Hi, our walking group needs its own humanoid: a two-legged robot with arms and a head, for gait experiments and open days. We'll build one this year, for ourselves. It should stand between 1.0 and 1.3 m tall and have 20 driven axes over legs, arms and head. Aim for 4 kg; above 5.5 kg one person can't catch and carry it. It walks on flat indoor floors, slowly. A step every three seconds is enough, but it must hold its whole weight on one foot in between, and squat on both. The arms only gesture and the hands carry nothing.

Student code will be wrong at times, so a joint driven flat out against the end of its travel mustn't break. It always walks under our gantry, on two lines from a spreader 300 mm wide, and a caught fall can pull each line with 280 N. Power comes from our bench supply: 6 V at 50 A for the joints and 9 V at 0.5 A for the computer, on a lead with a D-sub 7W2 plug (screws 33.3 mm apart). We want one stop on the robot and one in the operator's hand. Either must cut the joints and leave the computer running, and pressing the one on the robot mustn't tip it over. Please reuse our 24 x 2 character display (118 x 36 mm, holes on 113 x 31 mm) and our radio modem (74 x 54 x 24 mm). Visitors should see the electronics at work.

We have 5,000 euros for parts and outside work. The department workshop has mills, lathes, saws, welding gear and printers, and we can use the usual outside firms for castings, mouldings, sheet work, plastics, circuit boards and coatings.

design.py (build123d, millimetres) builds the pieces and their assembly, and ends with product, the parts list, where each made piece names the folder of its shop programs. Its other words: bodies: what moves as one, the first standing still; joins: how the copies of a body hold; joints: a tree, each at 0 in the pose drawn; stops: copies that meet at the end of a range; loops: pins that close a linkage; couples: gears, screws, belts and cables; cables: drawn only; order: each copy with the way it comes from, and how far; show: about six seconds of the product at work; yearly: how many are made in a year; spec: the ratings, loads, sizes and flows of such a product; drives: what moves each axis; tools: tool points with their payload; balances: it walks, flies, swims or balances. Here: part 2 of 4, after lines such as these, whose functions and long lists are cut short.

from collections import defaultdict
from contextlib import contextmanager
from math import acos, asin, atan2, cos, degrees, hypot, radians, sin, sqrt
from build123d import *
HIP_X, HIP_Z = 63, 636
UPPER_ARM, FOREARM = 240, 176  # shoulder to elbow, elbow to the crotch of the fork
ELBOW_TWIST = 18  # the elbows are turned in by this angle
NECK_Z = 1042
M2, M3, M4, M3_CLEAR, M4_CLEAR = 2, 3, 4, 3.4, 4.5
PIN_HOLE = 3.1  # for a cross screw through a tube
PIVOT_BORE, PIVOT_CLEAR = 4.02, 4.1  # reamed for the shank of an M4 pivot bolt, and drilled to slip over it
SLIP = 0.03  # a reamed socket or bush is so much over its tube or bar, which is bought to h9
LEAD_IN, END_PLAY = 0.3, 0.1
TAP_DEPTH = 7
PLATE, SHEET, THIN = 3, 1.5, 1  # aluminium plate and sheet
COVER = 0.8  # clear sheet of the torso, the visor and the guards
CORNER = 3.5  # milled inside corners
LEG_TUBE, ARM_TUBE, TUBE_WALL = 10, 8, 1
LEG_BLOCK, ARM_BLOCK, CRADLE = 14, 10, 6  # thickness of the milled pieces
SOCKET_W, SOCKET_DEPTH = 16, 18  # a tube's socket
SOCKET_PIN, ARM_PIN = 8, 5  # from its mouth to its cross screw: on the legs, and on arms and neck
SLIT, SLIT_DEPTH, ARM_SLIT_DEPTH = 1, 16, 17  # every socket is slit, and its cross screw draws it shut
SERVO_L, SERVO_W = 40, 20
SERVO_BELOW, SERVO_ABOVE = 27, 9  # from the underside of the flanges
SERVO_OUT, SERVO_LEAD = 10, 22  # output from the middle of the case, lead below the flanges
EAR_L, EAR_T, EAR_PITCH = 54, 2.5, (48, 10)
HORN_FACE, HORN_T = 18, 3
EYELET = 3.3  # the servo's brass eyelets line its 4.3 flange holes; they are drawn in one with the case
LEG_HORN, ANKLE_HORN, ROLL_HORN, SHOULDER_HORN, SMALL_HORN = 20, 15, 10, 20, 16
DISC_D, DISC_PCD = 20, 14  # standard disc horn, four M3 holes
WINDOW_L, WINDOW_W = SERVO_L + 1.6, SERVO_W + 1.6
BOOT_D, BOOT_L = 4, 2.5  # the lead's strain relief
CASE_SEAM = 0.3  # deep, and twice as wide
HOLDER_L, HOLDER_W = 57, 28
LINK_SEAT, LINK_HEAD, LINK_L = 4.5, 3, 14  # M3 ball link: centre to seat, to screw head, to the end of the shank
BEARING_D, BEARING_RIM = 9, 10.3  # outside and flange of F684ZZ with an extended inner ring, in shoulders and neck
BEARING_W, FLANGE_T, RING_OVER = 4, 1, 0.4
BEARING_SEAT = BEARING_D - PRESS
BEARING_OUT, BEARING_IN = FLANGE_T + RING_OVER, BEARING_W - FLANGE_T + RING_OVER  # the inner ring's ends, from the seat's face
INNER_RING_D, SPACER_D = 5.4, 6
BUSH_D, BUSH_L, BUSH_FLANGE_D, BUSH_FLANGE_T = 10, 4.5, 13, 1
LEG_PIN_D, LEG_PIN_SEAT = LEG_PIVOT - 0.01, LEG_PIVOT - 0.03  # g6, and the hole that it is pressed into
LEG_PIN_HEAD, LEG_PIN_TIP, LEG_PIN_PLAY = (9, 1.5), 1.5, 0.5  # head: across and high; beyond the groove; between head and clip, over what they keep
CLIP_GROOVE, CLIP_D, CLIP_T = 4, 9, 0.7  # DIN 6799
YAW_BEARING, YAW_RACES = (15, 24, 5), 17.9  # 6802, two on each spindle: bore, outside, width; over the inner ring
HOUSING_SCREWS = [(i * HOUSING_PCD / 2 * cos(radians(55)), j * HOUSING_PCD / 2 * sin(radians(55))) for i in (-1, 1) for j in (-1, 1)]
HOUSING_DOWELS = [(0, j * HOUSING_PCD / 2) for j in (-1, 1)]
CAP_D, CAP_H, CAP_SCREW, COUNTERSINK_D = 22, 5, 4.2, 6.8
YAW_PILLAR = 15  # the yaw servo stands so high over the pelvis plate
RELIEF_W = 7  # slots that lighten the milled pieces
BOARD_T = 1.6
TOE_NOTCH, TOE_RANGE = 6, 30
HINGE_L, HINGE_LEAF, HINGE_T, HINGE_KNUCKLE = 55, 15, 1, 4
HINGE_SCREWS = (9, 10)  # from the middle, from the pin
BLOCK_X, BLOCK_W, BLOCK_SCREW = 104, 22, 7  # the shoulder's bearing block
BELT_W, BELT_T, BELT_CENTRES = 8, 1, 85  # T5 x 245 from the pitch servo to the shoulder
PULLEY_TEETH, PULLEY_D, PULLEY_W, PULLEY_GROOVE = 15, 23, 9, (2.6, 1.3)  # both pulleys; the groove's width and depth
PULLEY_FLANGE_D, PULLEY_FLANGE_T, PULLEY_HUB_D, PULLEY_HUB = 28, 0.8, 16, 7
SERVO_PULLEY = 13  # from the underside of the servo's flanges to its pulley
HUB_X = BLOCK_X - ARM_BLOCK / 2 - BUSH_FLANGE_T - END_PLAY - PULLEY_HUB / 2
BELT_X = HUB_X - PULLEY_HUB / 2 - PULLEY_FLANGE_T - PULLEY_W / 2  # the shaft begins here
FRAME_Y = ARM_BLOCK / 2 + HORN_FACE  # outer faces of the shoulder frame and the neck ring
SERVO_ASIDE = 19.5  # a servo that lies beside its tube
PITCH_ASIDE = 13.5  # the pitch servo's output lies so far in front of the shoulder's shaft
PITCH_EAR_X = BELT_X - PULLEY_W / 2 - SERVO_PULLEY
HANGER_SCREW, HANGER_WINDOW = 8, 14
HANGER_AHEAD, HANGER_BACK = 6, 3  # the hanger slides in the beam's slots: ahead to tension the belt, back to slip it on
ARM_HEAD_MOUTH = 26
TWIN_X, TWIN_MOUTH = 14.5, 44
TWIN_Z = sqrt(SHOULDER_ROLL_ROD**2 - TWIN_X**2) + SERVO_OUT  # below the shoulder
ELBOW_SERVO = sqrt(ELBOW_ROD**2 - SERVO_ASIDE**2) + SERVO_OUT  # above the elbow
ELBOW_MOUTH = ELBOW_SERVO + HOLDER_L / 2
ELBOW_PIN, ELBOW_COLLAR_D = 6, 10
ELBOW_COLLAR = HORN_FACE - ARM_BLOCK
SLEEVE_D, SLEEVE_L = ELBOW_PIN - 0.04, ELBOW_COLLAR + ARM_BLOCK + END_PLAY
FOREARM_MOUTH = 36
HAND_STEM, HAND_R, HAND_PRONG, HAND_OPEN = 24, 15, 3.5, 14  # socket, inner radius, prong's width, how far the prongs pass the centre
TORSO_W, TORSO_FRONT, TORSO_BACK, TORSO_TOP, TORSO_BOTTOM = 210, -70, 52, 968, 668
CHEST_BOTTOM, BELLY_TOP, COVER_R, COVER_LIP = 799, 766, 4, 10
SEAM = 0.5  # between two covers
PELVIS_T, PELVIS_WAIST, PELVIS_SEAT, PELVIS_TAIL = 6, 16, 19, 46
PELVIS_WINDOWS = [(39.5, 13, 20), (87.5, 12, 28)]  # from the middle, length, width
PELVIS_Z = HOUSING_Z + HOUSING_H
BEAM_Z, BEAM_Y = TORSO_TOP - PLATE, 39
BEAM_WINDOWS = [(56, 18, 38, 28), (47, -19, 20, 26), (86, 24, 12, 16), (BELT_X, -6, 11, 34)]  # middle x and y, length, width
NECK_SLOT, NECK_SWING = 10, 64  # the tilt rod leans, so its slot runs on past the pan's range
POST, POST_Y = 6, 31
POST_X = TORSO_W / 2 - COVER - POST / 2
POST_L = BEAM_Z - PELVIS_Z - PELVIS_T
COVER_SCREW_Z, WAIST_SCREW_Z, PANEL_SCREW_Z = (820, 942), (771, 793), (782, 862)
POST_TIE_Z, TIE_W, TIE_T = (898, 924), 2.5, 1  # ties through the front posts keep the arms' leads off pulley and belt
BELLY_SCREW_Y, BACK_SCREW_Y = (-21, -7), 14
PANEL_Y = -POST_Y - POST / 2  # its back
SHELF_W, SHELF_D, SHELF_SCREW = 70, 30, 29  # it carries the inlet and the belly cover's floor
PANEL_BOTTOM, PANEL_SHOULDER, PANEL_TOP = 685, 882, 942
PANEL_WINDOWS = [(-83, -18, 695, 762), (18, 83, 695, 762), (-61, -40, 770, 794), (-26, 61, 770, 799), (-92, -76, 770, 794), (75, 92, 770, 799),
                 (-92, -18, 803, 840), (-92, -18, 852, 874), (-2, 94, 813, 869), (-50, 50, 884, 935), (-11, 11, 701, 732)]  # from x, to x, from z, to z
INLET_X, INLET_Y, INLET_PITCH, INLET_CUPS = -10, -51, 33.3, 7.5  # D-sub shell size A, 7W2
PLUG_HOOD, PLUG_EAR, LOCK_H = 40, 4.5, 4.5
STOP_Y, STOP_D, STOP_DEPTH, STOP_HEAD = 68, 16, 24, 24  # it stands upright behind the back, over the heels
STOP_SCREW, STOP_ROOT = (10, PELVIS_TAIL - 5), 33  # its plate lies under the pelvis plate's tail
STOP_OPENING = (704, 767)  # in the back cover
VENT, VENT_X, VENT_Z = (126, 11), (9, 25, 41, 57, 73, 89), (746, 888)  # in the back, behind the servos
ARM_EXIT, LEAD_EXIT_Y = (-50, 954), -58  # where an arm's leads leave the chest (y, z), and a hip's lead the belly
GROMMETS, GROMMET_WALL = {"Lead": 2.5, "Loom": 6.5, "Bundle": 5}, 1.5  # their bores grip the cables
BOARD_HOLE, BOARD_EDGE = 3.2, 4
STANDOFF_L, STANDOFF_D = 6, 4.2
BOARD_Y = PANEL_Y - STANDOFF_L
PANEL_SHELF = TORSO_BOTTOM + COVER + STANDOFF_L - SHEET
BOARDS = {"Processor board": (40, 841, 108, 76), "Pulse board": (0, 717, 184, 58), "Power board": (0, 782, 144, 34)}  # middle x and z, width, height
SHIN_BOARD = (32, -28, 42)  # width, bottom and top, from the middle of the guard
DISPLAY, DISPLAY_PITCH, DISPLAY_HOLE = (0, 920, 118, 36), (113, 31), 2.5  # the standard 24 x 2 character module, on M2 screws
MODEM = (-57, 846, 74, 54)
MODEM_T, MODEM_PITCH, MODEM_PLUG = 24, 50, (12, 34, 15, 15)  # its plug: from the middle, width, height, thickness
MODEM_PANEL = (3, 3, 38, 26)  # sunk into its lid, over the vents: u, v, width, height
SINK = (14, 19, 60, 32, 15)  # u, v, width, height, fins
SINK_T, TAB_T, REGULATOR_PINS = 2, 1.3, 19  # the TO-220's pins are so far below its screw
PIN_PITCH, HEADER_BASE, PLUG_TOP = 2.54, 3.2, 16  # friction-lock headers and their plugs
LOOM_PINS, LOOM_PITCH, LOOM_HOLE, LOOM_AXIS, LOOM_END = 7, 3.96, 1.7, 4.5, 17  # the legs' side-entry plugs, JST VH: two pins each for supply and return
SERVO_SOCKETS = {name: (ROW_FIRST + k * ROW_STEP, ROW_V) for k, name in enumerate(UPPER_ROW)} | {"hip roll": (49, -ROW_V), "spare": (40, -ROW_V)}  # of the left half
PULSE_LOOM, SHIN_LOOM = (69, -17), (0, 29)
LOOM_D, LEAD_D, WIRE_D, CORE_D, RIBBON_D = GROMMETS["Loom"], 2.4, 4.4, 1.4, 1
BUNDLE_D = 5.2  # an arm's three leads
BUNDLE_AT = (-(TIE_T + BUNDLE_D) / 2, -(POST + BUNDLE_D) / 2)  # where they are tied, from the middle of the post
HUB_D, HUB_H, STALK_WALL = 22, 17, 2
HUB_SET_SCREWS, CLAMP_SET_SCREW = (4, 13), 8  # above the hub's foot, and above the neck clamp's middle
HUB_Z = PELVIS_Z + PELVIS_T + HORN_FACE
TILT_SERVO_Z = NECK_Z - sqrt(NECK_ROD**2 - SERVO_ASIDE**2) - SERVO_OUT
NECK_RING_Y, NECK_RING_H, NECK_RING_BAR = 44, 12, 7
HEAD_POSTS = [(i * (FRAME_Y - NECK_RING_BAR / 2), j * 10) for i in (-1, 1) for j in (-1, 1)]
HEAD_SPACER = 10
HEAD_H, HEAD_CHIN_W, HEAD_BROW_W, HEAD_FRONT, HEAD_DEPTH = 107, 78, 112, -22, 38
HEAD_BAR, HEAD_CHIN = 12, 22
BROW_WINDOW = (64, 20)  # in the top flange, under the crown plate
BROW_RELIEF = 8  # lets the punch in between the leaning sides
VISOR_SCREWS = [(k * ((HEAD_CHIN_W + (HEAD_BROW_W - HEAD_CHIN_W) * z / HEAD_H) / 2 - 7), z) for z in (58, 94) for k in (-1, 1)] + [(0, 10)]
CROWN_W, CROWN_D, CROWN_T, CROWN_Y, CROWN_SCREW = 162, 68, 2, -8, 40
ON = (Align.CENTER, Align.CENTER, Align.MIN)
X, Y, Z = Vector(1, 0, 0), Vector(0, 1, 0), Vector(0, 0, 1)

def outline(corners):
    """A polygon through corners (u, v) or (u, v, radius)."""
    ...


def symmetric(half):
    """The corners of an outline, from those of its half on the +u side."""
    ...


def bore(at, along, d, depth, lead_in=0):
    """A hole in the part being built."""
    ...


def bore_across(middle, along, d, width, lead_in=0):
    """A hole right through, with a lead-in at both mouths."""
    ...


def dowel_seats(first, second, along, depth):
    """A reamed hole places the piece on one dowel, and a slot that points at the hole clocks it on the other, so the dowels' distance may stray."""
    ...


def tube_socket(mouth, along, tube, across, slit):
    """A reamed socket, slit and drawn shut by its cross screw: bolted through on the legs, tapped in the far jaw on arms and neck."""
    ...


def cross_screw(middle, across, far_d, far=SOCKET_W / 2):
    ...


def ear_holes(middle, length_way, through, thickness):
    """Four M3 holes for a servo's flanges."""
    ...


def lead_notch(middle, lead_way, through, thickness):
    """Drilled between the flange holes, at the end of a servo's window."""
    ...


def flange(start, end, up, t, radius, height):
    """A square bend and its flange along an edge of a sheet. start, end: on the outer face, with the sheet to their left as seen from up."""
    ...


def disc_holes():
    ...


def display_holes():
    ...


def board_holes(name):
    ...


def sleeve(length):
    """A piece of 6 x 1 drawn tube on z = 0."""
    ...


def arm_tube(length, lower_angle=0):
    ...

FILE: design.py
def make_twin_holder(slit=SLIT):
    """Two roll servos lie side by side on its spine."""
    spine, wide, stem, bar, end = TWIN_X - WINDOW_W / 2, TWIN_X + SERVO_W / 2 - 1, SOCKET_W / 2, WINDOW_L / 2, HOLDER_L / 2
    upper = [(spine, bar, CORNER), (wide, bar, 1), (wide, end, 2), (stem, end, CORNER), (stem, TWIN_MOUTH, 1)]
    with BuildPart() as part:
        with BuildSketch(Plane.XZ):
            add(outline(symmetric([(u, -v, r) for u, v, r in reversed(upper)] + upper)))
        extrude(amount=ARM_BLOCK / 2, both=True)
        for k in (-1, 1):
            ear_holes((k * TWIN_X, 0, 0), Z, Y, ARM_BLOCK)
            tube_socket((0, 0, k * TWIN_MOUTH), Z * -k, ARM_TUBE, -X, slit)
    return part.part


def make_left_elbow_tube():
    """Its lower cross hole sets the elbow's inward twist."""
    return arm_tube(UPPER_ARM - ELBOW_MOUTH - TWIN_Z - TWIN_MOUTH + 2 * SOCKET_DEPTH, 90 - ELBOW_TWIST)


def make_right_elbow_tube():
    with BuildPart() as part:
        add(mirror(make_left_elbow_tube(), Plane.YZ, mode=Mode.PRIVATE))
    return part.part


def side_jaws(middle):
    """Corners of the two jaws that hold a servo in front of a tube, from the upper one down."""
    tip, spine = -SERVO_ASIDE - SERVO_W / 2 + 1, -SERVO_ASIDE + WINDOW_W / 2
    return [(tip, middle + HOLDER_L / 2, 2), (tip, middle + WINDOW_L / 2, 1), (spine, middle + WINDOW_L / 2, CORNER),
            (spine, middle - WINDOW_L / 2, CORNER), (tip, middle - WINDOW_L / 2, 1), (tip, middle - HOLDER_L / 2, 2)]


def make_elbow_bracket(slit=SLIT):
    half, slot_end = SOCKET_W / 2, ELBOW_MOUTH - SOCKET_DEPTH - 6
    with BuildPart() as part:
        with BuildSketch(Plane.YZ):
            add(outline([(half, 0), (half, ELBOW_MOUTH, 1), *side_jaws(ELBOW_SERVO), (-half, ELBOW_SERVO - HOLDER_L / 2, CORNER), (-half, 0)]))
            Circle(half)
            with Locations((0, (half + slot_end) / 2)):
                SlotOverall(slot_end - half, RELIEF_W + 3, rotation=90, mode=Mode.SUBTRACT)
        extrude(amount=ARM_BLOCK / 2, both=True)
        bore_across((0, 0, 0), X, M4, ARM_BLOCK)
        ear_holes((0, -SERVO_ASIDE, ELBOW_SERVO), Z, X, ARM_BLOCK)
        tube_socket((0, 0, ELBOW_MOUTH), -Z, ARM_TUBE, -Y, slit)
    return part.part


def make_elbow_sleeve():
    """The forearm runs on it; its collar sets the forearm in line with the horn."""
    with BuildPart() as part:
        Cylinder(ELBOW_COLLAR_D / 2, ELBOW_COLLAR, align=ON)
        Cylinder(SLEEVE_D / 2, SLEEVE_L, align=ON)
        chamfer(part.edges().sort_by(Axis.Z)[-1], LEAD_IN)
        bore((0, 0, 0), Z, PIVOT_CLEAR, SLEEVE_L)
    return part.part


def make_forearm_head(slit=SLIT):
    """Its tail beyond the pivot is the elbow's lever."""
    half = SOCKET_W / 2
    with BuildPart() as part:
        with BuildSketch(Plane.YZ):
            add(outline(symmetric([(half, -FOREARM_MOUTH, 1), (half, 2, 10), (3.5, SMALL_HORN + 4.5, 3)])))
        extrude(amount=ARM_BLOCK / 2, both=True)
        bore_across((0, 0, 0), X, ELBOW_PIN, ARM_BLOCK, LEAD_IN)
        bore_across((0, 0, SMALL_HORN), X, M3, ARM_BLOCK)
        tube_socket((0, 0, -FOREARM_MOUTH), Z, ARM_TUBE, -Y, slit)
    return part.part


def make_forearm_tube():
    return arm_tube(FOREARM - HAND_STEM - FOREARM_MOUTH + 2 * SOCKET_DEPTH, 90)


def make_fork_hand(slit=SLIT):
    """The origin is the crotch of the two prongs."""
    outer = HAND_R + HAND_PRONG
    with BuildPart() as part:
        with BuildSketch(Plane.XZ) as sketch:
            with Locations((0, -HAND_R)):
                Circle(outer)
                Rectangle(2 * outer, HAND_OPEN, align=(Align.CENTER, Align.MAX))
            Rectangle(SOCKET_W, HAND_STEM, align=(Align.CENTER, Align.MIN))
            with Locations((0, -2 * HAND_R)):
                SlotOverall(4 * HAND_R, 2 * HAND_R, rotation=90, mode=Mode.SUBTRACT)
            fillet(sketch.vertices().filter_by(lambda v: abs(abs(v.X) - SOCKET_W / 2) < 0.01 and v.Y < HAND_STEM / 2), 6)
            fillet(sketch.vertices().group_by(Axis.Y)[0], 1.5)
        extrude(amount=ARM_BLOCK / 2, both=True)
        tube_socket((0, 0, HAND_STEM), -Z, ARM_TUBE, -X, slit)
    return part.part


# ================================================================ torso
def make_pelvis_plate():
    """Carries the yaw housings below, and their servos and the neck's pan servo above; the cables pass in its bays."""
    end, wide, seat = POST_X + POST / 2, POST_Y + POST / 2, PELVIS_SEAT
    bay, nose = POST_X - 10, SERVO_OUT - HOLDER_L / 2
    with BuildPart() as part:
        with BuildSketch():
            edge = [(HIP_X - 18, PELVIS_WAIST, 4), (HIP_X - 12, seat, 4), (bay, seat, 4), (bay, wide, 2), (end, wide, 1)]
            front, back = [(SERVO_W / 2, nose, 4), (PELVIS_WAIST, -PELVIS_WAIST, 4)], [(PELVIS_WAIST, PELVIS_WAIST, 4), (PELVIS_WAIST, PELVIS_TAIL, 4)]
            add(outline(symmetric(front + [(x, -y, r) for x, y, r in edge] + edge[::-1] + back)))
            with GridLocations(2 * HIP_X, 0, 2, 1):
                Circle((CAP_D + 1) / 2, mode=Mode.SUBTRACT)
            for x, length, width in PELVIS_WINDOWS:
                with GridLocations(2 * x, 0, 2, 1):
                    RectangleRounded(length, width, CORNER, mode=Mode.SUBTRACT)
            with Locations((0, SERVO_OUT)):
                RectangleRounded(WINDOW_W, WINDOW_L, CORNER, mode=Mode.SUBTRACT)
        extrude(amount=PELVIS_T)
        ear_holes((0, SERVO_OUT, PELVIS_T / 2), Y, Z, PELVIS_T)
        lead_notch((0, SERVO_OUT, PELVIS_T / 2), -Y, Z, PELVIS_T)
        for k in (-1, 1):
            ear_holes((k * (HIP_X - SERVO_OUT), 0, PELVIS_T / 2), X, Z, PELVIS_T)
            for x, y in HOUSING_SCREWS:
                bore((k * HIP_X + x, y, 0), Z, M3_CLEAR, PELVIS_T)
            dowel_seats(*[(k * HIP_X + x, y, 0) for x, y in HOUSING_DOWELS], Z, PELVIS_T)
            for j in (-1, 1):
                bore((k * POST_X, j * POST_Y, 0), Z, M3_CLEAR, PELVIS_T)
            for y in (*BELLY_SCREW_Y, BACK_SCREW_Y):
                bore((k * end, y, PELVIS_T / 2), X * -k, M3, TAP_DEPTH)
            bore((k * STOP_SCREW[0], STOP_SCREW[1], 0), Z, M3, PELVIS_T)
    return part.part


def make_stop_plate():
    """The stop button is pressed downward, so that the blow goes into the feet, and doesn't topple the robot."""
    half = STOP_HEAD / 2
    with BuildPart() as part:
        with BuildSketch():
            add(outline(symmetric([(PELVIS_WAIST - 1, STOP_ROOT, 2), (PELVIS_WAIST - 1, PELVIS_TAIL, 2), (half, TORSO_BACK - 2, 2), (half, STOP_Y)])))
            with Locations((0, STOP_Y)):
                Circle(half)
                Circle((STOP_D + 0.3) / 2, mode=Mode.SUBTRACT)
            with Locations((0, STOP_SCREW[1])), GridLocations(2 * STOP_SCREW[0], 0, 2, 1):
                Circle(M3_CLEAR / 2, mode=Mode.SUBTRACT)
        extrude(amount=PLATE)
    return part.part


def make_tie_post():
    with BuildPart() as part:
        Box(POST, POST, POST_L, align=ON)
        bore((0, 0, 0), Z, M3, TAP_DEPTH + 2)
        bore((0, 0, POST_L), -Z, M3, TAP_DEPTH + 2)
        for heights, along, d in ((COVER_SCREW_Z + WAIST_SCREW_Z, X, M3), (PANEL_SCREW_Z, Y, M3), (POST_TIE_Z, Y, PIN_HOLE)):
            for z in heights:
                bore_across((0, 0, z - BEAM_Z + POST_L), along, d, POST)
    return part.part


def make_shoulder_beam():
    """The torso's roof. The neck's push rod swings in the left curved slot; the shoulders' belts pass the outer windows."""
    with BuildPart() as part:
        with BuildSketch():
            RectangleRounded(2 * BLOCK_X + ARM_BLOCK, 2 * BEAM_Y, 4)
            for k in (-1, 1):
                SlotArc(CenterArc((0, 0), FRAME_Y + LINK_SEAT, 90 - 90 * k - NECK_SWING, 2 * NECK_SWING, mode=Mode.PRIVATE), NECK_SLOT, mode=Mode.SUBTRACT)
                with Locations((k * (PITCH_EAR_X - CRADLE / 2), (HANGER_BACK - HANGER_AHEAD) / 2 - PITCH_ASIDE)), GridLocations(0, 2 * HANGER_SCREW, 1, 2):
                    SlotCenterToCenter(HANGER_AHEAD + HANGER_BACK, M3_CLEAR, rotation=90, mode=Mode.SUBTRACT)
                for x, y, length, width in BEAM_WINDOWS:
                    with Locations((k * x, y)):
                        RectangleRounded(length, width, 4, mode=Mode.SUBTRACT)
        extrude(amount=PLATE)
        bore((0, 0, PLATE), -Z, BUSH_D, PLATE, LEAD_IN)
        for i in (-1, 1):
            for j in (-1, 1):
                bore((i * POST_X, j * POST_Y, 0), Z, M3_CLEAR, PLATE)
                bore((i * BLOCK_X, j * BLOCK_SCREW, 0), Z, M3_CLEAR, PLATE)
    return part.part


def panel_standoffs():
    return [(x + u, z + v) for name, (x, z, _, _) in BOARDS.items() for u, v in board_holes(name)]


def display_screws():
    return [(DISPLAY[0] + u, DISPLAY[1] + v) for u, v in display_holes()]


def shelf_screws():
    return [(INLET_X + k * SHELF_SCREW, INLET_Y) for k in (-1, 1)]


def modem_screws():
    return [(MODEM[0] + k * MODEM_PITCH / 2, MODEM[1]) for k in (-1, 1)]


def make_board_panel():
    """Carries the electronics and braces the front posts; its shelf takes the supply inlet. The origin is on its back."""
    half, tongue, bend, waist = POST_X + POST / 2, DISPLAY[2] / 2 + 3, PANEL_SHELF + 2 * SHEET, PANEL_SCREW_Z[0] - 8
    left, right = INLET_X - SHELF_W / 2, INLET_X + SHELF_W / 2
    with BuildPart() as part:
        with BuildSketch(Plane.XZ):
            add(outline([(left, PANEL_BOTTOM, 3), (left, bend), (right, bend), (right, PANEL_BOTTOM, 3),
                         *symmetric([(half - 9, PANEL_BOTTOM, 4), (half - 9, waist - 9, 3), (half, waist, 3), (half, PANEL_SHOULDER, 4),
                                     (tongue, PANEL_SHOULDER, 4), (tongue, PANEL_TOP, 4)])]))
            for x0, x1, z0, z1 in PANEL_WINDOWS:
                with Locations((x0, z0)):
                    RectangleRounded(x1 - x0, z1 - z0, 4, align=Align.MIN, mode=Mode.SUBTRACT)
        extrude(amount=SHEET)
        flange((left, 0, bend), (right, 0, bend), -Y, SHEET, SHEET, SHELF_D)
        for spots, d in ((panel_standoffs(), STANDOFF_D), (display_screws(), DISPLAY_HOLE)):
            for x, z in spots:
                bore((x, 0, z), -Y, d, SHEET)
        for x, z in modem_screws() + [(k * POST_X, z) for k in (-1, 1) for z in PANEL_SCREW_Z]:
            bore((x, 0, z), -Y, M3_CLEAR, SHEET)
        with BuildSketch(Plane((INLET_X, INLET_Y - PANEL_Y, PANEL_SHELF))):
            RectangleRounded(27.6, 10.6, 3)
            with GridLocations(INLET_PITCH, 0, 2, 1):
                Circle(BOARD_HOLE / 2)
        extrude(amount=SHEET, mode=Mode.SUBTRACT)
        for x, y in shelf_screws():
            bore((x, y - PANEL_Y, PANEL_SHELF), Z, STANDOFF_D, SHEET)
    return part.part


def grommets():
    """On the left: kind, middle, the cable's way, and a way out of the notch."""
    floor = TORSO_BOTTOM + COVER / 2
    return [("Bundle", (TORSO_W / 2 - COVER / 2, *ARM_EXIT), X, Z * 10), ("Lead", (SERVO_SOCKETS["hip roll"][0], LEAD_EXIT_Y, floor), Z, Y * 28),
            ("Loom", (PULSE_LOOM[0], BOARD_Y - BOARD_T - LOOM_AXIS, floor), Z, Y * 17)]


def grommet_seats(*kinds):
    """Keyholes in the cover being built, open to its edge: the cover comes off, and the grommets stay on their cables."""
    for kind, (x, y, z), through, way_out in (one for one in grommets() if one[0] in kinds):
        groove = GROMMETS[kind] + 2 * GROMMET_WALL
        for k in (-1, 1):
            with BuildSketch(Plane((k * x, y, z), x_dir=way_out, z_dir=through)) as sketch:
                Circle(groove / 2)
                Rectangle(way_out.length, groove - 1, align=(Align.MIN, Align.CENTER))
            extrude(sketch.sketch, amount=COVER, both=True, mode=Mode.SUBTRACT)


def tray(bottom, top, face, sides, roof, floor):
    """A clear cover in the part being built: its face at y = face, and walls bent toward the frame to the given depths."""
    edge, inward = COVER_R + COVER, Y if face < 0 else -Y
    half = TORSO_W / 2 - edge
    corners = [Vector(-half, face, bottom + edge), Vector(-half, face, top - edge), Vector(half, face, top - edge), Vector(half, face, bottom + edge)]
    with Locations((0, face + inward.Y * COVER / 2, (top + bottom) / 2)):
        Box(2 * half, COVER, top - bottom - 2 * edge)
    for k, depth in enumerate((sides, roof, sides, floor)):
        ends = corners[k], corners[(k + 1) % 4]
        if depth:
            flange(*(ends if face < 0 else ends[::-1]), inward, COVER, COVER_R, depth)


def make_chest_cover():
    with BuildPart() as part:
        tray(CHEST_BOTTOM, TORSO_TOP, TORSO_FRONT, -TORSO_FRONT, -TORSO_FRONT - BEAM_Y - 0.5, COVER_LIP)
        for z in COVER_SCREW_Z:
            bore_across((0, -POST_Y, z), X, M3_CLEAR, TORSO_W)
        grommet_seats("Bundle")
    return part.part


def make_belly_cover():
    """Its floor is notched for the supply plug and the legs' cables, and open behind for the hips."""
    edge = PANEL_Y - SHEET - 0.5
    with BuildPart() as part:
        tray(TORSO_BOTTOM, BELLY_TOP, TORSO_FRONT, -TORSO_FRONT, COVER_LIP, edge - TORSO_FRONT)
        for y in BELLY_SCREW_Y:
            bore_across((0, y, PELVIS_Z + PELVIS_T / 2), X, M3_CLEAR, TORSO_W)
        with BuildSketch(Plane((INLET_X, edge, TORSO_BOTTOM))):
            RectangleRounded(46, 2 * (edge - INLET_Y + 10), 3)
        extrude(amount=COVER, mode=Mode.SUBTRACT)
        for x, y in shelf_screws():
            bore((x, y, TORSO_BOTTOM), Z, M3_CLEAR, COVER)
        grommet_seats("Lead", "Loom")
    return part.part


def make_waist_band():
    """Closes the torso between chest and belly, over the power board."""
    side, face = (TORSO_W - COVER) / 2, TORSO_FRONT + COVER / 2
    with BuildPart() as part:
        with BuildSketch(Plane.XY.offset(BELLY_TOP + SEAM)):
            with BuildLine():
                FilletPolyline((-side, 0), (-side, face), (side, face), (side, 0), radius=COVER_R + COVER / 2)
            trace(line_width=COVER)
        extrude(amount=CHEST_BOTTOM - BELLY_TOP - 2 * SEAM)
        for z in WAIST_SCREW_Z:
            bore_across((0, -POST_Y, z), X, M3_CLEAR, TORSO_W)
    return part.part


def make_back_cover():
    """It has no floor: the hips' pitch rods swing there."""
    with BuildPart() as part:
        tray(TORSO_BOTTOM, TORSO_TOP, TORSO_BACK, TORSO_BACK - 0.5, TORSO_BACK - BEAM_Y - 0.5, 0)
        for y, z in [(POST_Y, z) for z in COVER_SCREW_Z] + [(BACK_SCREW_Y, PELVIS_Z + PELVIS_T / 2)]:
            bore_across((0, y, z), X, M3_CLEAR, TORSO_W)
        with BuildSketch(Plane.XZ.offset(-TORSO_BACK)):
            with Locations((0, sum(STOP_OPENING) / 2)):
                RectangleRounded(STOP_HEAD + 2, STOP_OPENING[1] - STOP_OPENING[0], 3)
            with Locations(*[(k * x, z) for k in (-1, 1) for x in VENT_X for z in VENT_Z if x > STOP_HEAD or z > STOP_OPENING[1]]):
                SlotOverall(*VENT, rotation=90)
        extrude(amount=COVER, mode=Mode.SUBTRACT)
    return part.part


def board(width, bottom, top, holes, looms=(), hole=BOARD_HOLE):
    with BuildPart() as part:
        with BuildSketch():
            with Locations((0, (bottom + top) / 2)):
                RectangleRounded(width, top - bottom, 2)
            with Locations(*holes):
                Circle(hole / 2, mode=Mode.SUBTRACT)
            for at in looms:
                with Locations(at), GridLocations(LOOM_PITCH, 0, LOOM_PINS, 1):
                    Circle(LOOM_HOLE / 2, mode=Mode.SUBTRACT)
        extrude(amount=BOARD_T)
    return part.part


def torso_board(name, *more_holes, looms=()):
    width, height = BOARDS[name][2:]
    return board(width, -height / 2, height / 2, [*board_holes(name), *more_holes], looms)


def make_processor_board():
    return torso_board("Processor board", SINK[:2])


def make_pulse_board():
    return torso_board("Pulse board", looms=[(k * PULSE_LOOM[0], PULSE_LOOM[1]) for k in (-1, 1)])


def make_power_board():
    return torso_board("Power board")


def make_shin_board():
    return board(*SHIN_BOARD, board_holes("Shin board"), [SHIN_LOOM])


# ================================================================ neck and head
def make_stalk_hub():
    """Screwed to the pan servo's disc. A cross screw clocks the stalk, and two set screws lock it."""
    with BuildPart() as part:
        Cylinder(HUB_D / 2, HUB_H, align=ON)
        bore((0, 0, HUB_H), -Z, ARM_TUBE + SLIP, HUB_H, LEAD_IN)
        for x, y in disc_holes():
            bore((x, y, 0), Z, M3_CLEAR, HUB_H)
        bore((0, 0, HUB_H / 2), X, M3_CLEAR, HUB_D / 2)
        bore((0, 0, HUB_H / 2), -X, M3, HUB_D / 2)
        for z in HUB_SET_SCREWS:
            bore((0, 0, z), Y, M3, HUB_D / 2)
    return part.part


def make_neck_stalk():
    """Thick-walled drawn tube, h9: it turns in the beam's bush, and takes a knock on the head."""
    length = NECK_Z - ARM_HEAD_MOUTH + SOCKET_DEPTH - HUB_Z
    with BuildPart() as part:
        Cylinder(ARM_TUBE / 2, length, align=ON)
        bore((0, 0, 0), Z, ARM_TUBE - 2 * STALK_WALL, length)
        for z in (HUB_H / 2, TILT_SERVO_Z - HUB_Z, length - SOCKET_DEPTH + ARM_PIN):
            bore_across((0, 0, z), Y, PIN_HOLE, ARM_TUBE)
    return part.part


def make_neck_clamp():
    """Carries the tilt servo on the stalk. A cross screw places it, and a set screw locks it."""
    half = SOCKET_W / 2
    with BuildPart() as part:
        with BuildSketch(Plane.YZ):
            add(outline([(half, -HOLDER_L / 2, 1), (half, HOLDER_L / 2, 1), *side_jaws(0)]))
        extrude(amount=ARM_BLOCK / 2, both=True)
        ear_holes((0, -SERVO_ASIDE, 0), Z, X, ARM_BLOCK)
        bore_across((0, 0, 0), Z, ARM_TUBE + SLIP, HOLDER_L, LEAD_IN)
        cross_screw((0, 0, 0), -Y, M3, SERVO_ASIDE - WINDOW_W / 2)
        bore((0, 0, CLAMP_SET_SCREW), Y, M3, half)
    return part.part


def make_neck_ring():
    with BuildPart() as part:
        with BuildSketch():
            RectangleRounded(2 * FRAME_Y, NECK_RING_Y, 1)
            RectangleRounded(2 * (FRAME_Y - NECK_RING_BAR), NECK_RING_Y - 6, CORNER, mode=Mode.SUBTRACT)
        extrude(amount=NECK_RING_H / 2, both=True)
        bore_across((0, 0, 0), X, BEARING_SEAT, 2 * FRAME_Y, LEAD_IN)
        bore((FRAME_Y, -SMALL_HORN, 0), -X, M3, NECK_RING_BAR + 2)
        for x, y in HEAD_POSTS:
            bore_across((x, y, 0), Z, M3, NECK_RING_H)
    return part.part


def make_head_spacer():
    return sleeve(HEAD_SPACER)


def head_outline(inset, chin):
    """Corners of the head's trapezoid, drawn in by inset at the sides and the brow and by chin at the bottom."""
    flare = (HEAD_BROW_W - HEAD_CHIN_W) / 2 / HEAD_H
    return symmetric([(HEAD_CHIN_W / 2 + flare * z - inset * hypot(1, flare), z) for z in (chin, HEAD_H - inset)])

def make_head_frame():
    """An open trapezoid with four flanges bent back; the origin is under its chin, over the tilt axis."""
    corners = head_outline(2 * THIN, 2 * THIN)
    with BuildPart() as part:
        with BuildSketch(Plane.XZ.offset(-HEAD_FRONT)):
            add(outline(corners))
            add(outline([(*c, 3) for c in head_outline(HEAD_BAR, HEAD_CHIN)]), mode=Mode.SUBTRACT)
        extrude(amount=-THIN)
        for k in range(4):
            start, end = (Vector(u, HEAD_FRONT, v) for u, v in (corners[(k + 1) % 4], corners[k]))
            relief = (end - start).normalized() * (BROW_RELIEF if start.Z == end.Z > HEAD_H / 2 else THIN)
            flange(start + relief, end - relief, Y, THIN, THIN, HEAD_DEPTH)
        for x, z in VISOR_SCREWS:
            bore((x, HEAD_FRONT, z), Y, M3_CLEAR, THIN)
        for x, y in HEAD_POSTS:
            bore((x, y, 0), Z, M3_CLEAR, THIN)
        for k in (-1, 1):
            bore((k * CROWN_SCREW, 0, HEAD_H), -Z, M3_CLEAR, THIN)
        with BuildSketch(Plane((0, HEAD_FRONT + HEAD_DEPTH / 2, HEAD_H))):
            RectangleRounded(*BROW_WINDOW, 4)
        extrude(amount=-THIN, mode=Mode.SUBTRACT)
    return part.part


def make_visor():
    with BuildPart() as part:
        with BuildSketch(Plane.XZ.offset(-HEAD_FRONT)):
            add(outline([(*c, 2) for c in head_outline(1, 1)]))
            with Locations(*VISOR_SCREWS):
                Circle(M3_CLEAR / 2, mode=Mode.SUBTRACT)
        extrude(amount=COVER)
    return part.part


def make_crown_plate():
    with BuildPart() as part:
        with BuildSketch():
            with Locations((0, CROWN_Y)):
                RectangleRounded(CROWN_W, CROWN_D, 3)
            with GridLocations(2 * CROWN_SCREW, 0, 2, 1):
                Circle(M3_CLEAR / 2, mode=Mode.SUBTRACT)
        extrude(amount=CROWN_T)
    return part.part


# ================================================================ bought parts
def case_seam(middle, length, width, radius):
    """The groove all round the case being built, where two of its shells meet."""
    with BuildSketch(Plane(middle)) as sketch:
        Rectangle(length + 1, width + 1)
        RectangleRounded(length - 2 * CASE_SEAM, width - 2 * CASE_SEAM, radius - CASE_SEAM, mode=Mode.SUBTRACT)
    extrude(sketch.sketch, amount=CASE_SEAM, both=True, mode=Mode.SUBTRACT)


def make_servo():
    """The output is the z axis and the flanges' undersides lie on z = 0; the lead leaves low at the +x end."""
    with BuildPart() as part:
        with BuildSketch(Plane((-SERVO_OUT, 0, -SERVO_BELOW))):
            RectangleRounded(SERVO_L, SERVO_W, 2)
        extrude(amount=SERVO_BELOW + SERVO_ABOVE)
        with BuildSketch(Plane((-SERVO_OUT, 0, 0))):
            Rectangle(EAR_L, SERVO_W - 1)
            with GridLocations(*EAR_PITCH, 2, 2):
                Circle(EYELET / 2, mode=Mode.SUBTRACT)
        extrude(amount=EAR_T)
        with BuildSketch(Plane((-7, 0, SERVO_ABOVE))):
            SlotOverall(31, 17)
        extrude(amount=1.5)
        Cylinder(6.5, 12, align=ON)
        bore((0, 0, 12), -Z, 6.1, 8)
        for z in (-SERVO_LEAD, -3):  # between the three parts of the case
            case_seam((-SERVO_OUT, 0, z), SERVO_L, SERVO_W, 2)
        with Locations(Plane((SERVO_L / 2 - SERVO_OUT - 1, 0, -SERVO_LEAD), z_dir=X)):
            Cylinder(BOOT_D / 2, BOOT_L + 1, align=ON)
        for i in (-1, 1):  # its four long screws
            for j in (-1, 1):
                bore((-SERVO_OUT + i * 17, j * 7, -SERVO_BELOW), Z, 3.6, 1)
    return part.part


def servo_output(sketch):
    """Spline, hub and centre screw under a horn of the given outline."""
    with BuildPart() as part:
        with Locations((0, 0, 4)):
            Cylinder(3, 9, align=ON)
        with Locations((0, 0, 12.5)):
            Cylinder(4.5, HORN_FACE - 12.5, align=ON)
        extrude(Plane.XY.offset(HORN_FACE) * sketch, amount=-HORN_T)
        bore((0, 0, HORN_FACE), -Z, 4.5, 1)
    return part.part


def make_horn(radius):
    with BuildSketch() as sketch:
        Circle(5.5)
        Polygon((0, -5.5), (radius, -4), (radius, 4), (0, 5.5), align=None)
        with Locations((radius, 0)):
            Circle(4)
            Circle(M3 / 2, mode=Mode.SUBTRACT)
    return servo_output(sketch.sketch)


def make_disc_horn():
    with BuildSketch() as sketch:
        Circle(DISC_D / 2)
        with Locations(*disc_holes()):
            Circle(M3 / 2, mode=Mode.SUBTRACT)
    return servo_output(sketch.sketch)


def pulley_teeth():
    with BuildSketch() as sketch:
        Circle(PULLEY_D / 2)
        with PolarLocations(PULLEY_D / 2, PULLEY_TEETH):
            Rectangle(2 * PULLEY_GROOVE[1], PULLEY_GROOVE[0], mode=Mode.SUBTRACT)
    return sketch.sketch


def make_servo_pulley():
    """It takes a horn's place on the spline, and has no flanges, so that a driver passes it."""
    with BuildPart() as part:
        with Locations((0, 0, 4)):
            Cylinder(3, SERVO_PULLEY - 4, align=ON)
        extrude(Plane.XY.offset(SERVO_PULLEY) * pulley_teeth(), amount=PULLEY_W)
        bore((0, 0, SERVO_PULLEY + PULLEY_W), -Z, 12, 4)
    return part.part


def make_shoulder_pulley():
    """Its teeth lie about z = 0, and its hub above has two set screws."""
    hub = HUB_X - BELT_X
    with BuildPart() as part:
        extrude(pulley_teeth(), amount=PULLEY_W / 2, both=True)
        with Locations(*[(0, 0, k * (PULLEY_W + PULLEY_FLANGE_T) / 2) for k in (-1, 1)]):
            Cylinder(PULLEY_FLANGE_D / 2, PULLEY_FLANGE_T)
        with Locations((0, 0, hub)):
            Cylinder(PULLEY_HUB_D / 2, PULLEY_HUB)
        bore_across((0, 0, 0), Z, ARM_TUBE, 2 * hub + PULLEY_HUB)
        for way in (X, Y):
            bore((0, 0, hub), way, M3, PULLEY_HUB_D / 2)
    return part.part


def make_belt():
    """From a pulley at the origin to one on the x axis."""
    with BuildPart() as part:  # its teeth are left off
        with BuildSketch(), Locations((BELT_CENTRES / 2, 0)):
            SlotCenterToCenter(BELT_CENTRES, PULLEY_D + 2 * BELT_T)
            SlotCenterToCenter(BELT_CENTRES, PULLEY_D, mode=Mode.SUBTRACT)
        extrude(amount=BELT_W / 2, both=True)
    return part.part


def make_link_eye():
    """The outer half of a ball link; its shank points along x."""
    with BuildPart() as part:
        Cylinder(4.5, 4)
        with Locations(Plane((3.8, 0, 0), z_dir=X)):
            Cylinder(2.6, LINK_L - 3.8, align=ON)
        bore((LINK_L, 0, 0), -X, M3, 9)
        Sphere(3.3, mode=Mode.SUBTRACT)
    return part.part


def make_link_ball():
    with BuildPart() as part:
        Sphere(3.25)
        with Locations((0, 0, -LINK_SEAT)):
            Cylinder(2.4, LINK_SEAT + LINK_HEAD, align=ON)
        bore((0, 0, -LINK_SEAT), Z, M3 + 0.1, 2 * LINK_SEAT)
    return part.part


def ring(outside, inside, start, end):
    with BuildPart() as part:
        with BuildSketch(Plane.XY.offset(start)):
            Circle(outside / 2)
            Circle(inside / 2, mode=Mode.SUBTRACT)
        extrude(amount=end - start)
    return part.part


def make_flanged_outer_ring():
    with BuildPart() as part:
        add(ring(BEARING_D, INNER_RING_D + 0.1, FLANGE_T - BEARING_W, 0))
        add(ring(BEARING_RIM, INNER_RING_D + 0.1, 0, FLANGE_T))
    return part.part


def make_flanged_inner_ring():
    return ring(INNER_RING_D, M4, -BEARING_IN, BEARING_OUT)


def make_yaw_outer_ring():
    return ring(YAW_BEARING[1], YAW_RACES + 0.1, 0, YAW_BEARING[2])


def make_yaw_inner_ring():
    return ring(YAW_RACES, YAW_BEARING[0], 0, YAW_BEARING[2])


def make_pivot_pin(grip):
    """Its head bears on z = 0, and its clip's groove begins at the grip's end."""
    groove = CLIP_T + 0.05
    with BuildPart() as part:
        Cylinder(LEG_PIN_HEAD[0] / 2, LEG_PIN_HEAD[1], align=ON)
        Cylinder(LEG_PIN_D / 2, grip + groove + LEG_PIN_TIP, align=(Align.CENTER, Align.CENTER, Align.MAX))
        chamfer(part.edges().sort_by(Axis.Z)[0], 2 * LEAD_IN)
        add(ring(CLIP_D, CLIP_GROOVE, -grip - groove, -grip), mode=Mode.SUBTRACT)
    return part.part


def make_e_clip():
    with BuildPart() as part:
        add(ring(CLIP_D, CLIP_GROOVE, 0, CLIP_T))
        Box(CLIP_D, 0.8 * CLIP_GROOVE, CLIP_T, align=(Align.MIN, Align.CENTER, Align.MIN), mode=Mode.SUBTRACT)
    return part.part


def make_hinge_leaf(knuckles):
    """The pin is the x axis and the leaf lies toward +y; the lugs of the two leaves meet at the end of the travel."""
    r, pitch = HINGE_KNUCKLE / 2, HINGE_L / 5
    with BuildPart() as part:
        with Locations((0, r + 0.2, -r)):
            Box(HINGE_L, HINGE_LEAF - r - 0.2, HINGE_T, align=(Align.CENTER, Align.MIN, Align.MIN))
        for k in knuckles:
            with Locations((k * pitch, 0, 0)):
                Cylinder(r, pitch - 0.2, rotation=(0, 90, 0))
            with Locations((k * pitch, 0, -r)):
                Box(pitch - 0.2, 2 * r, HINGE_T, align=(Align.CENTER, Align.MIN, Align.MIN))
        with Locations((0, r + 0.2, -r)):
            Box(5, HINGE_T, r + (r + 0.2) * cos(radians(TOE_RANGE / 2)) / sin(radians(TOE_RANGE / 2)), align=(Align.CENTER, Align.MIN, Align.MIN))
        if 0 in knuckles:
            Cylinder(1, HINGE_L - 1, rotation=(0, 90, 0))
        else:
            bore_across((0, 0, 0), X, 2.06, HINGE_L)
        for k in (-1, 1):
            bore((k * HINGE_SCREWS[0], HINGE_SCREWS[1], -r), Z, M3_CLEAR, HINGE_T)
    return part.part


def make_cable_tie():
    """Round a leg tube and the loom in front of it."""
    r, aside = LEG_TUBE / 2, (LEG_TUBE + LOOM_D) / 2 + 0.5
    with BuildPart() as part:
        with BuildSketch():
            for grow, mode in ((1, Mode.ADD), (0, Mode.SUBTRACT)):
                with Locations((0, (1.5 - aside) / 2)):
                    SlotCenterToCenter(aside - 1.5, 2 * (r + grow), rotation=90, mode=mode)
            with Locations((r + 2.5, 0)):
                Rectangle(4, 4.5)
        extrude(amount=1.25, both=True)
    return part.part


def make_loom_tie():
    """Drawn tight, it bites into the loom's sheath."""
    r = LOOM_D / 2 - 0.3
    with BuildPart() as part:
        with BuildSketch():
            Circle(r + 1)
            with Locations((r + 2.5, 0)):
                Rectangle(4, 4.5)
            Circle(r, mode=Mode.SUBTRACT)
        extrude(amount=1.25, both=True)
    return part.part


def make_post_tie():
    """Through a post's hole at the origin, and round the post's inner side and an arm's leads."""
    (x, y), r = BUNDLE_AT, BUNDLE_D / 2
    with BuildPart() as part:
        with BuildSketch():
            for grow, mode in ((TIE_T, Mode.ADD), (0, Mode.SUBTRACT)):
                add(outline([(x + r + grow, POST / 2 + grow, grow + 0.1), (-POST / 2 - grow, POST / 2 + grow, grow + 0.1), (-POST / 2 - grow, 0), (x - r - grow, y),
                             (x - r - grow, y - r - grow, r + grow - 0.1), (x + r + grow, y - r - grow, r + grow - 0.1)]), mode=mode)
            with Locations((x, y - r - 2.5)):
                Rectangle(4.5, 4)
        extrude(amount=TIE_W / 2, both=True)
    return part.part


def make_display_board():
    width, height = DISPLAY[2:]
    return board(width, -height / 2, height / 2, display_holes(), hole=DISPLAY_HOLE)


def make_display_glass():
    with BuildPart() as part:
        with Locations((0, 0, BOARD_T)):
            Box(DISPLAY[2] - 16, 19, 8, align=ON)
    return part.part


def make_modem():
    with BuildPart() as part:
        with BuildSketch():
            RectangleRounded(*MODEM[2:], 9)
        extrude(amount=MODEM_T)
        fillet(part.edges().group_by(Axis.Z)[-1], 3)
        with Locations((6, -18, MODEM_T)), GridLocations(6, 0, 4, 1):
            Box(2, 8, 2, mode=Mode.SUBTRACT)
        with BuildSketch(Plane((*MODEM_PANEL[:2], MODEM_T))):
            RectangleRounded(*MODEM_PANEL[2:], 2)
        extrude(amount=-0.5, mode=Mode.SUBTRACT)
        for k in (-1, 1):
            bore((k * MODEM_PITCH / 2, 0, 0), Z, M3, TAP_DEPTH)
    return part.part


def make_modem_plug():
    """A D-sub hood with a side outlet, on the modem's underside; the origin is the modem's."""
    aside, width, height, thick = MODEM_PLUG
    with BuildPart() as part:
        with Locations((aside, -MODEM[3] / 2 - height / 2, MODEM_T / 2)):
            Box(width, height, thick)
        fillet(part.edges().filter_by(Axis.Y), 2)
    return part.part


def make_header(pins):
    """Stands on z = 0; the wall behind its pins keys the plug and holds it by friction."""
    with BuildPart() as part:
        Box(pins * PIN_PITCH, 5.8, HEADER_BASE, align=ON)
        with Locations((0, -2.45, 0)):
            Box((pins - 1) * PIN_PITCH, 0.9, 11.7, align=ON)
        with GridLocations(PIN_PITCH, 0, pins, 1):
            Cylinder(0.4, 10.7, align=ON)
    return part.part


def make_plug(pins):
    with BuildPart() as part:
        with Locations((0, 0.4, HEADER_BASE)):
            Box(pins * PIN_PITCH + 0.6, 4.8, PLUG_TOP - HEADER_BASE, align=ON)
        with Locations(*[(k * (pins * PIN_PITCH / 2 - 0.3), -2.4, HEADER_BASE) for k in (-1, 1)]):
            Box(1, 0.8, 8, align=ON)
        with GridLocations(PIN_PITCH, 0, pins, 1):
            Cylinder(0.4, 11.5, align=ON, mode=Mode.SUBTRACT)
    return part.part


def loom_pins(length, mode):
    with Locations(Plane((0, 0, LOOM_AXIS), x_dir=X, z_dir=Y)), GridLocations(LOOM_PITCH, 0, LOOM_PINS, 1):
        Cylinder(0.6, length, align=ON, mode=mode)


def make_loom_header():
    """Its pins point along y, over a tongue that keys the plug."""
    with BuildPart() as part:
        with Locations((0, 2, 0)):
            Box(LOOM_PINS * LOOM_PITCH, 8, 8.5, align=ON)
        with Locations((0, 8, 0)):
            Box((LOOM_PINS - 1) * LOOM_PITCH, 8, 1, align=ON)
        loom_pins(13, Mode.ADD)
        with Locations((0, 0, -3)), GridLocations(LOOM_PITCH, 0, LOOM_PINS, 1):
            Box(1.14, 1.14, 3, align=ON)
    return part.part


def make_loom_plug():
    with BuildPart() as part:
        with Locations((0, 6, 1)):
            Box(LOOM_PINS * LOOM_PITCH, LOOM_END - 6, 7, align=(Align.CENTER, Align.MIN, Align.MIN))
        loom_pins(14, Mode.SUBTRACT)
    return part.part


def make_heat_sink():
    """A black extrusion with a flat for a TO-220 between its fins."""
    width, height, fins = SINK[2:]
    with BuildPart() as part:
        Box(width, height, SINK_T, align=ON)
        with Locations(*[(k * x, 0, 0) for k in (-1, 1) for x in (8.5, 15.5, 22.5, width / 2 - 0.5)]):
            Box(1, height, fins, align=ON)
        bore((0, 0, 0), Z, BOARD_HOLE, SINK_T)
    return part.part


def make_regulator():
    """A TO-220 lying on the heat sink, with its legs bent down to the board at z = 0."""
    with BuildPart() as part:
        with Locations((0, -5, SINK_T)):
            Box(10, 15.5, TAB_T, align=ON)
        with Locations((0, -8.25, SINK_T)):
            Box(10, 9, 4.5, align=ON)
        with BuildSketch(Plane.XY.offset(SINK_T + 2.4)), Locations((0, -REGULATOR_PINS - 0.25)), GridLocations(PIN_PITCH, 0, 3, 1):
            Rectangle(0.8, 7, align=(Align.CENTER, Align.MIN))
        extrude(amount=0.5)
        with Locations((0, -REGULATOR_PINS)), GridLocations(PIN_PITCH, 0, 3, 1):
            Box(0.8, 0.5, SINK_T + 2.5, align=ON)
        bore((0, 0, SINK_T), Z, 3.6, TAB_T)
    return part.part


def make_inlet():
    """Its flange lies on z = 0, its shell points down and its solder cups up."""
    with BuildPart() as part:
        with BuildSketch():
            RectangleRounded(39, 12.5, 1.5)
        extrude(amount=1)
        with BuildSketch(Plane.XY.offset(-6)):
            RectangleRounded(25, 8, 2.5)
        extrude(amount=12)
        for k in (-1, 1):
            with Locations((k * INLET_PITCH / 2, 0, 0)):
                Cylinder(2.6, 5, align=ON)
            bore((k * INLET_PITCH / 2, 0, 0), Z, M3, 5)
    return part.part


def make_supply_plug():
    """A D-sub hood, pushed onto the inlet's shell from below and screwed to its locks."""
    top = -SHEET - LOCK_H
    with BuildPart() as part:
        with BuildSketch(Plane.XZ):
            add(outline(symmetric([(8, -PLUG_HOOD, 3), (20, -22, 3), (20, top, 1)])))
        extrude(amount=7.5, both=True)
        with BuildSketch(Plane.XY.offset(top)):
            RectangleRounded(27, 10, 3.5)
            RectangleRounded(25.1, 8.1, 2.5, mode=Mode.SUBTRACT)
        extrude(amount=5.5)
        for k in (-1, 1):
            bore((k * INLET_PITCH / 2, 0, top), -Z, BOARD_HOLE, PLUG_EAR)
            with Locations((k * (INLET_PITCH / 2 + 1), 0, top - PLUG_EAR)):
                Box(9, 7, PLUG_HOOD, align=(Align.CENTER, Align.CENTER, Align.MAX), mode=Mode.SUBTRACT)
    return part.part


def make_screw_lock():
    """Holds the inlet to its shelf at z = 0, and takes a screw of the plug."""
    with BuildPart() as part:
        with BuildSketch():
            RegularPolygon(4.75 / 2, 6, major_radius=False)
        extrude(amount=LOCK_H)
        with Locations((0, 0, -6)):
            Cylinder(M3 / 2, 6, align=ON)
        bore((0, 0, LOCK_H), -Z, M3, LOCK_H - 0.4)
    return part.part


def make_grommet(kind):
    groove = GROMMETS[kind] / 2 + GROMMET_WALL
    with BuildPart() as part:
        Cylinder(groove + GROMMET_WALL, COVER + 2 * GROMMET_WALL)
        fillet(part.edges().filter_by(GeomType.CIRCLE), 1)
        add(ring(4 * groove, 2 * groove, -COVER / 2, COVER / 2), mode=Mode.SUBTRACT)
        bore_across((0, 0, 0), Z, GROMMETS[kind], COVER + 2 * GROMMET_WALL)
    return part.part


def make_stop_button():
    """A latching mushroom button for a 16 mm hole; its plate's outside is z = 0."""
    with BuildPart() as part:
        Cylinder(10, 5, align=ON)
        with Locations((0, 0, -STOP_DEPTH)):
            Cylinder(STOP_D / 2, STOP_DEPTH + 10, align=ON)
        with Locations((0, 0, 10)):
            Cylinder(STOP_HEAD / 2, 8, align=ON)
        fillet(part.edges().sort_by(Axis.Z)[-1], 5)
    return part.part


def make_stop_nut():
    with BuildPart() as part:
        with BuildSketch():
            RegularPolygon(19 / 2, 6, major_radius=False)
            Circle(STOP_D / 2, mode=Mode.SUBTRACT)
        extrude(amount=3)
    return part.part


def make_eye_bolt():
    with BuildPart() as part:
        Cylinder(3.5, 2.5, align=ON)
        with Locations((0, 0, -10)):
            Cylinder(M3 / 2, 10, align=ON)
        with Locations((0, 0, 7)):
            Torus(5, 1.5, rotation=(0, 90, 0))
    return part.part


def make_pillar():
    """A hexagon spacer on z = 0, with a stud below and a tapped hole above."""
    with BuildPart() as part:
        with BuildSketch():
            RegularPolygon(5 / 2, 6, major_radius=False)
        extrude(amount=YAW_PILLAR)
        with Locations((0, 0, -PELVIS_T + 0.5)):
            Cylinder(M3 / 2, PELVIS_T - 0.5, align=ON)
        bore((0, 0, YAW_PILLAR), -Z, M3, TAP_DEPTH)
    return part.part


def make_dowel(d, length):
    with BuildPart() as part:
        Cylinder(d / 2, length, align=ON)
        chamfer(part.edges().filter_by(GeomType.CIRCLE), d / 10)
    return part.part


def make_sunk_screw(head, length, key):
    """An M3 countersunk screw (ISO 10642), or with no head a set screw (ISO 4026); its top is z = 0."""
    with BuildPart() as part:
        Cylinder(M3 / 2, length, align=(Align.CENTER, Align.CENTER, Align.MAX))
        if head:
            Cone(M3 / 2, head / 2, (head - M3) / 2, align=(Align.CENTER, Align.CENTER, Align.MAX))
        with BuildSketch():
            RegularPolygon(key / 2, 6, major_radius=False)
        extrude(amount=-1.2, mode=Mode.SUBTRACT)
    return part.part


def make_screw(kind, d, length):
    """A cap screw (ISO 4762) or a button head screw (ISO 7380); the head bears on z = 0."""
    head, high, key = {("cap", 2): (3.8, 2, 1.5), ("cap", 3): (5.5, 3, 2.5), ("cap", 4): (7, 4, 3), ("button", 3): (5.7, 1.65, 2), ("button", 4): (7.6, 2.2, 2.5)}[kind, d]
    with BuildPart() as part:
        with BuildSketch(Plane.XZ):
            crown = [(head / 2, high)] if kind == "cap" else [(head / 2, 0.2 * high), (0.4 * head, 0.65 * high), (0.25 * head, high)]
            Polygon((0, -length), (d / 2, -length), (d / 2, 0), (head / 2, 0), *crown, (0, high), align=None)
        revolve(axis=Axis.Z)
        with BuildSketch(Plane.XY.offset(high)):
            RegularPolygon(key / 2, 6, major_radius=False)
        extrude(amount=-0.55 * high, mode=Mode.SUBTRACT)
    return part.part


def make_lock_nut(d):
    flats, hexagon, high = {3: (5.5, 2.4, 4), 4: (7, 3.2, 5)}[d]
    with BuildPart() as part:
        with BuildSketch():
            RegularPolygon(flats / 2, 6, major_radius=False)
        extrude(amount=hexagon)
        Cylinder(0.47 * flats, high, align=ON)
        bore((0, 0, 0), Z, d, high)
    return part.part


def make_nut(d):
    """The plain M2 nut, and the thin M3."""
    flats, high = {M2: (4, 1.6), M3: (5.5, 1.5)}[d]
    with BuildPart() as part:
        with BuildSketch():
            RegularPolygon(flats / 2, 6, major_radius=False)
            Circle(d / 2, mode=Mode.SUBTRACT)
        extrude(amount=high)
    return part.part


def make_stud(length):
    """Threaded rod, from z = 0 down."""
    with BuildPart() as part:
        Cylinder(M3 / 2, length, align=(Align.CENTER, Align.CENTER, Align.MAX))
    return part.part


# ================================================================ putting it together
places, bodies = defaultdict(list), defaultdict(list, torso=[])
joins, joints, loops, couples, stops, drives, tools, cables, order = ([] for _ in range(9))
benches = [order]
outlets = {}  # where each servo's lead ends

# Left and right share every piece that has a plane of symmetry. That plane is the piece's XZ, unless it is named here.
MIRROR_PLANE = dict.fromkeys(["Hip ring", "Ankle ring", "Toe plate", "Toe pad", "Sole", "Heel pad", "Shin guard", "Shin clamp", "Cable tie", "Post tie"], "XY")
MIRROR_PLANE |= dict.fromkeys(["Yoke cradle", "Knee fork", "Knee cradle", "Knee stop", "Shoulder base", "Elbow bracket", "Forearm head", "Right elbow tube"], "YZ")
MIRROR_PLANE |= dict.fromkeys(["Sole leaf", "Toe leaf", "Shin board", "Header 3", "Plug 3", "Loom header", "Loom plug"], "YZ")


def pointing(origin, z, x=None):
    return Plane(origin, x_dir=x, z_dir=z).location
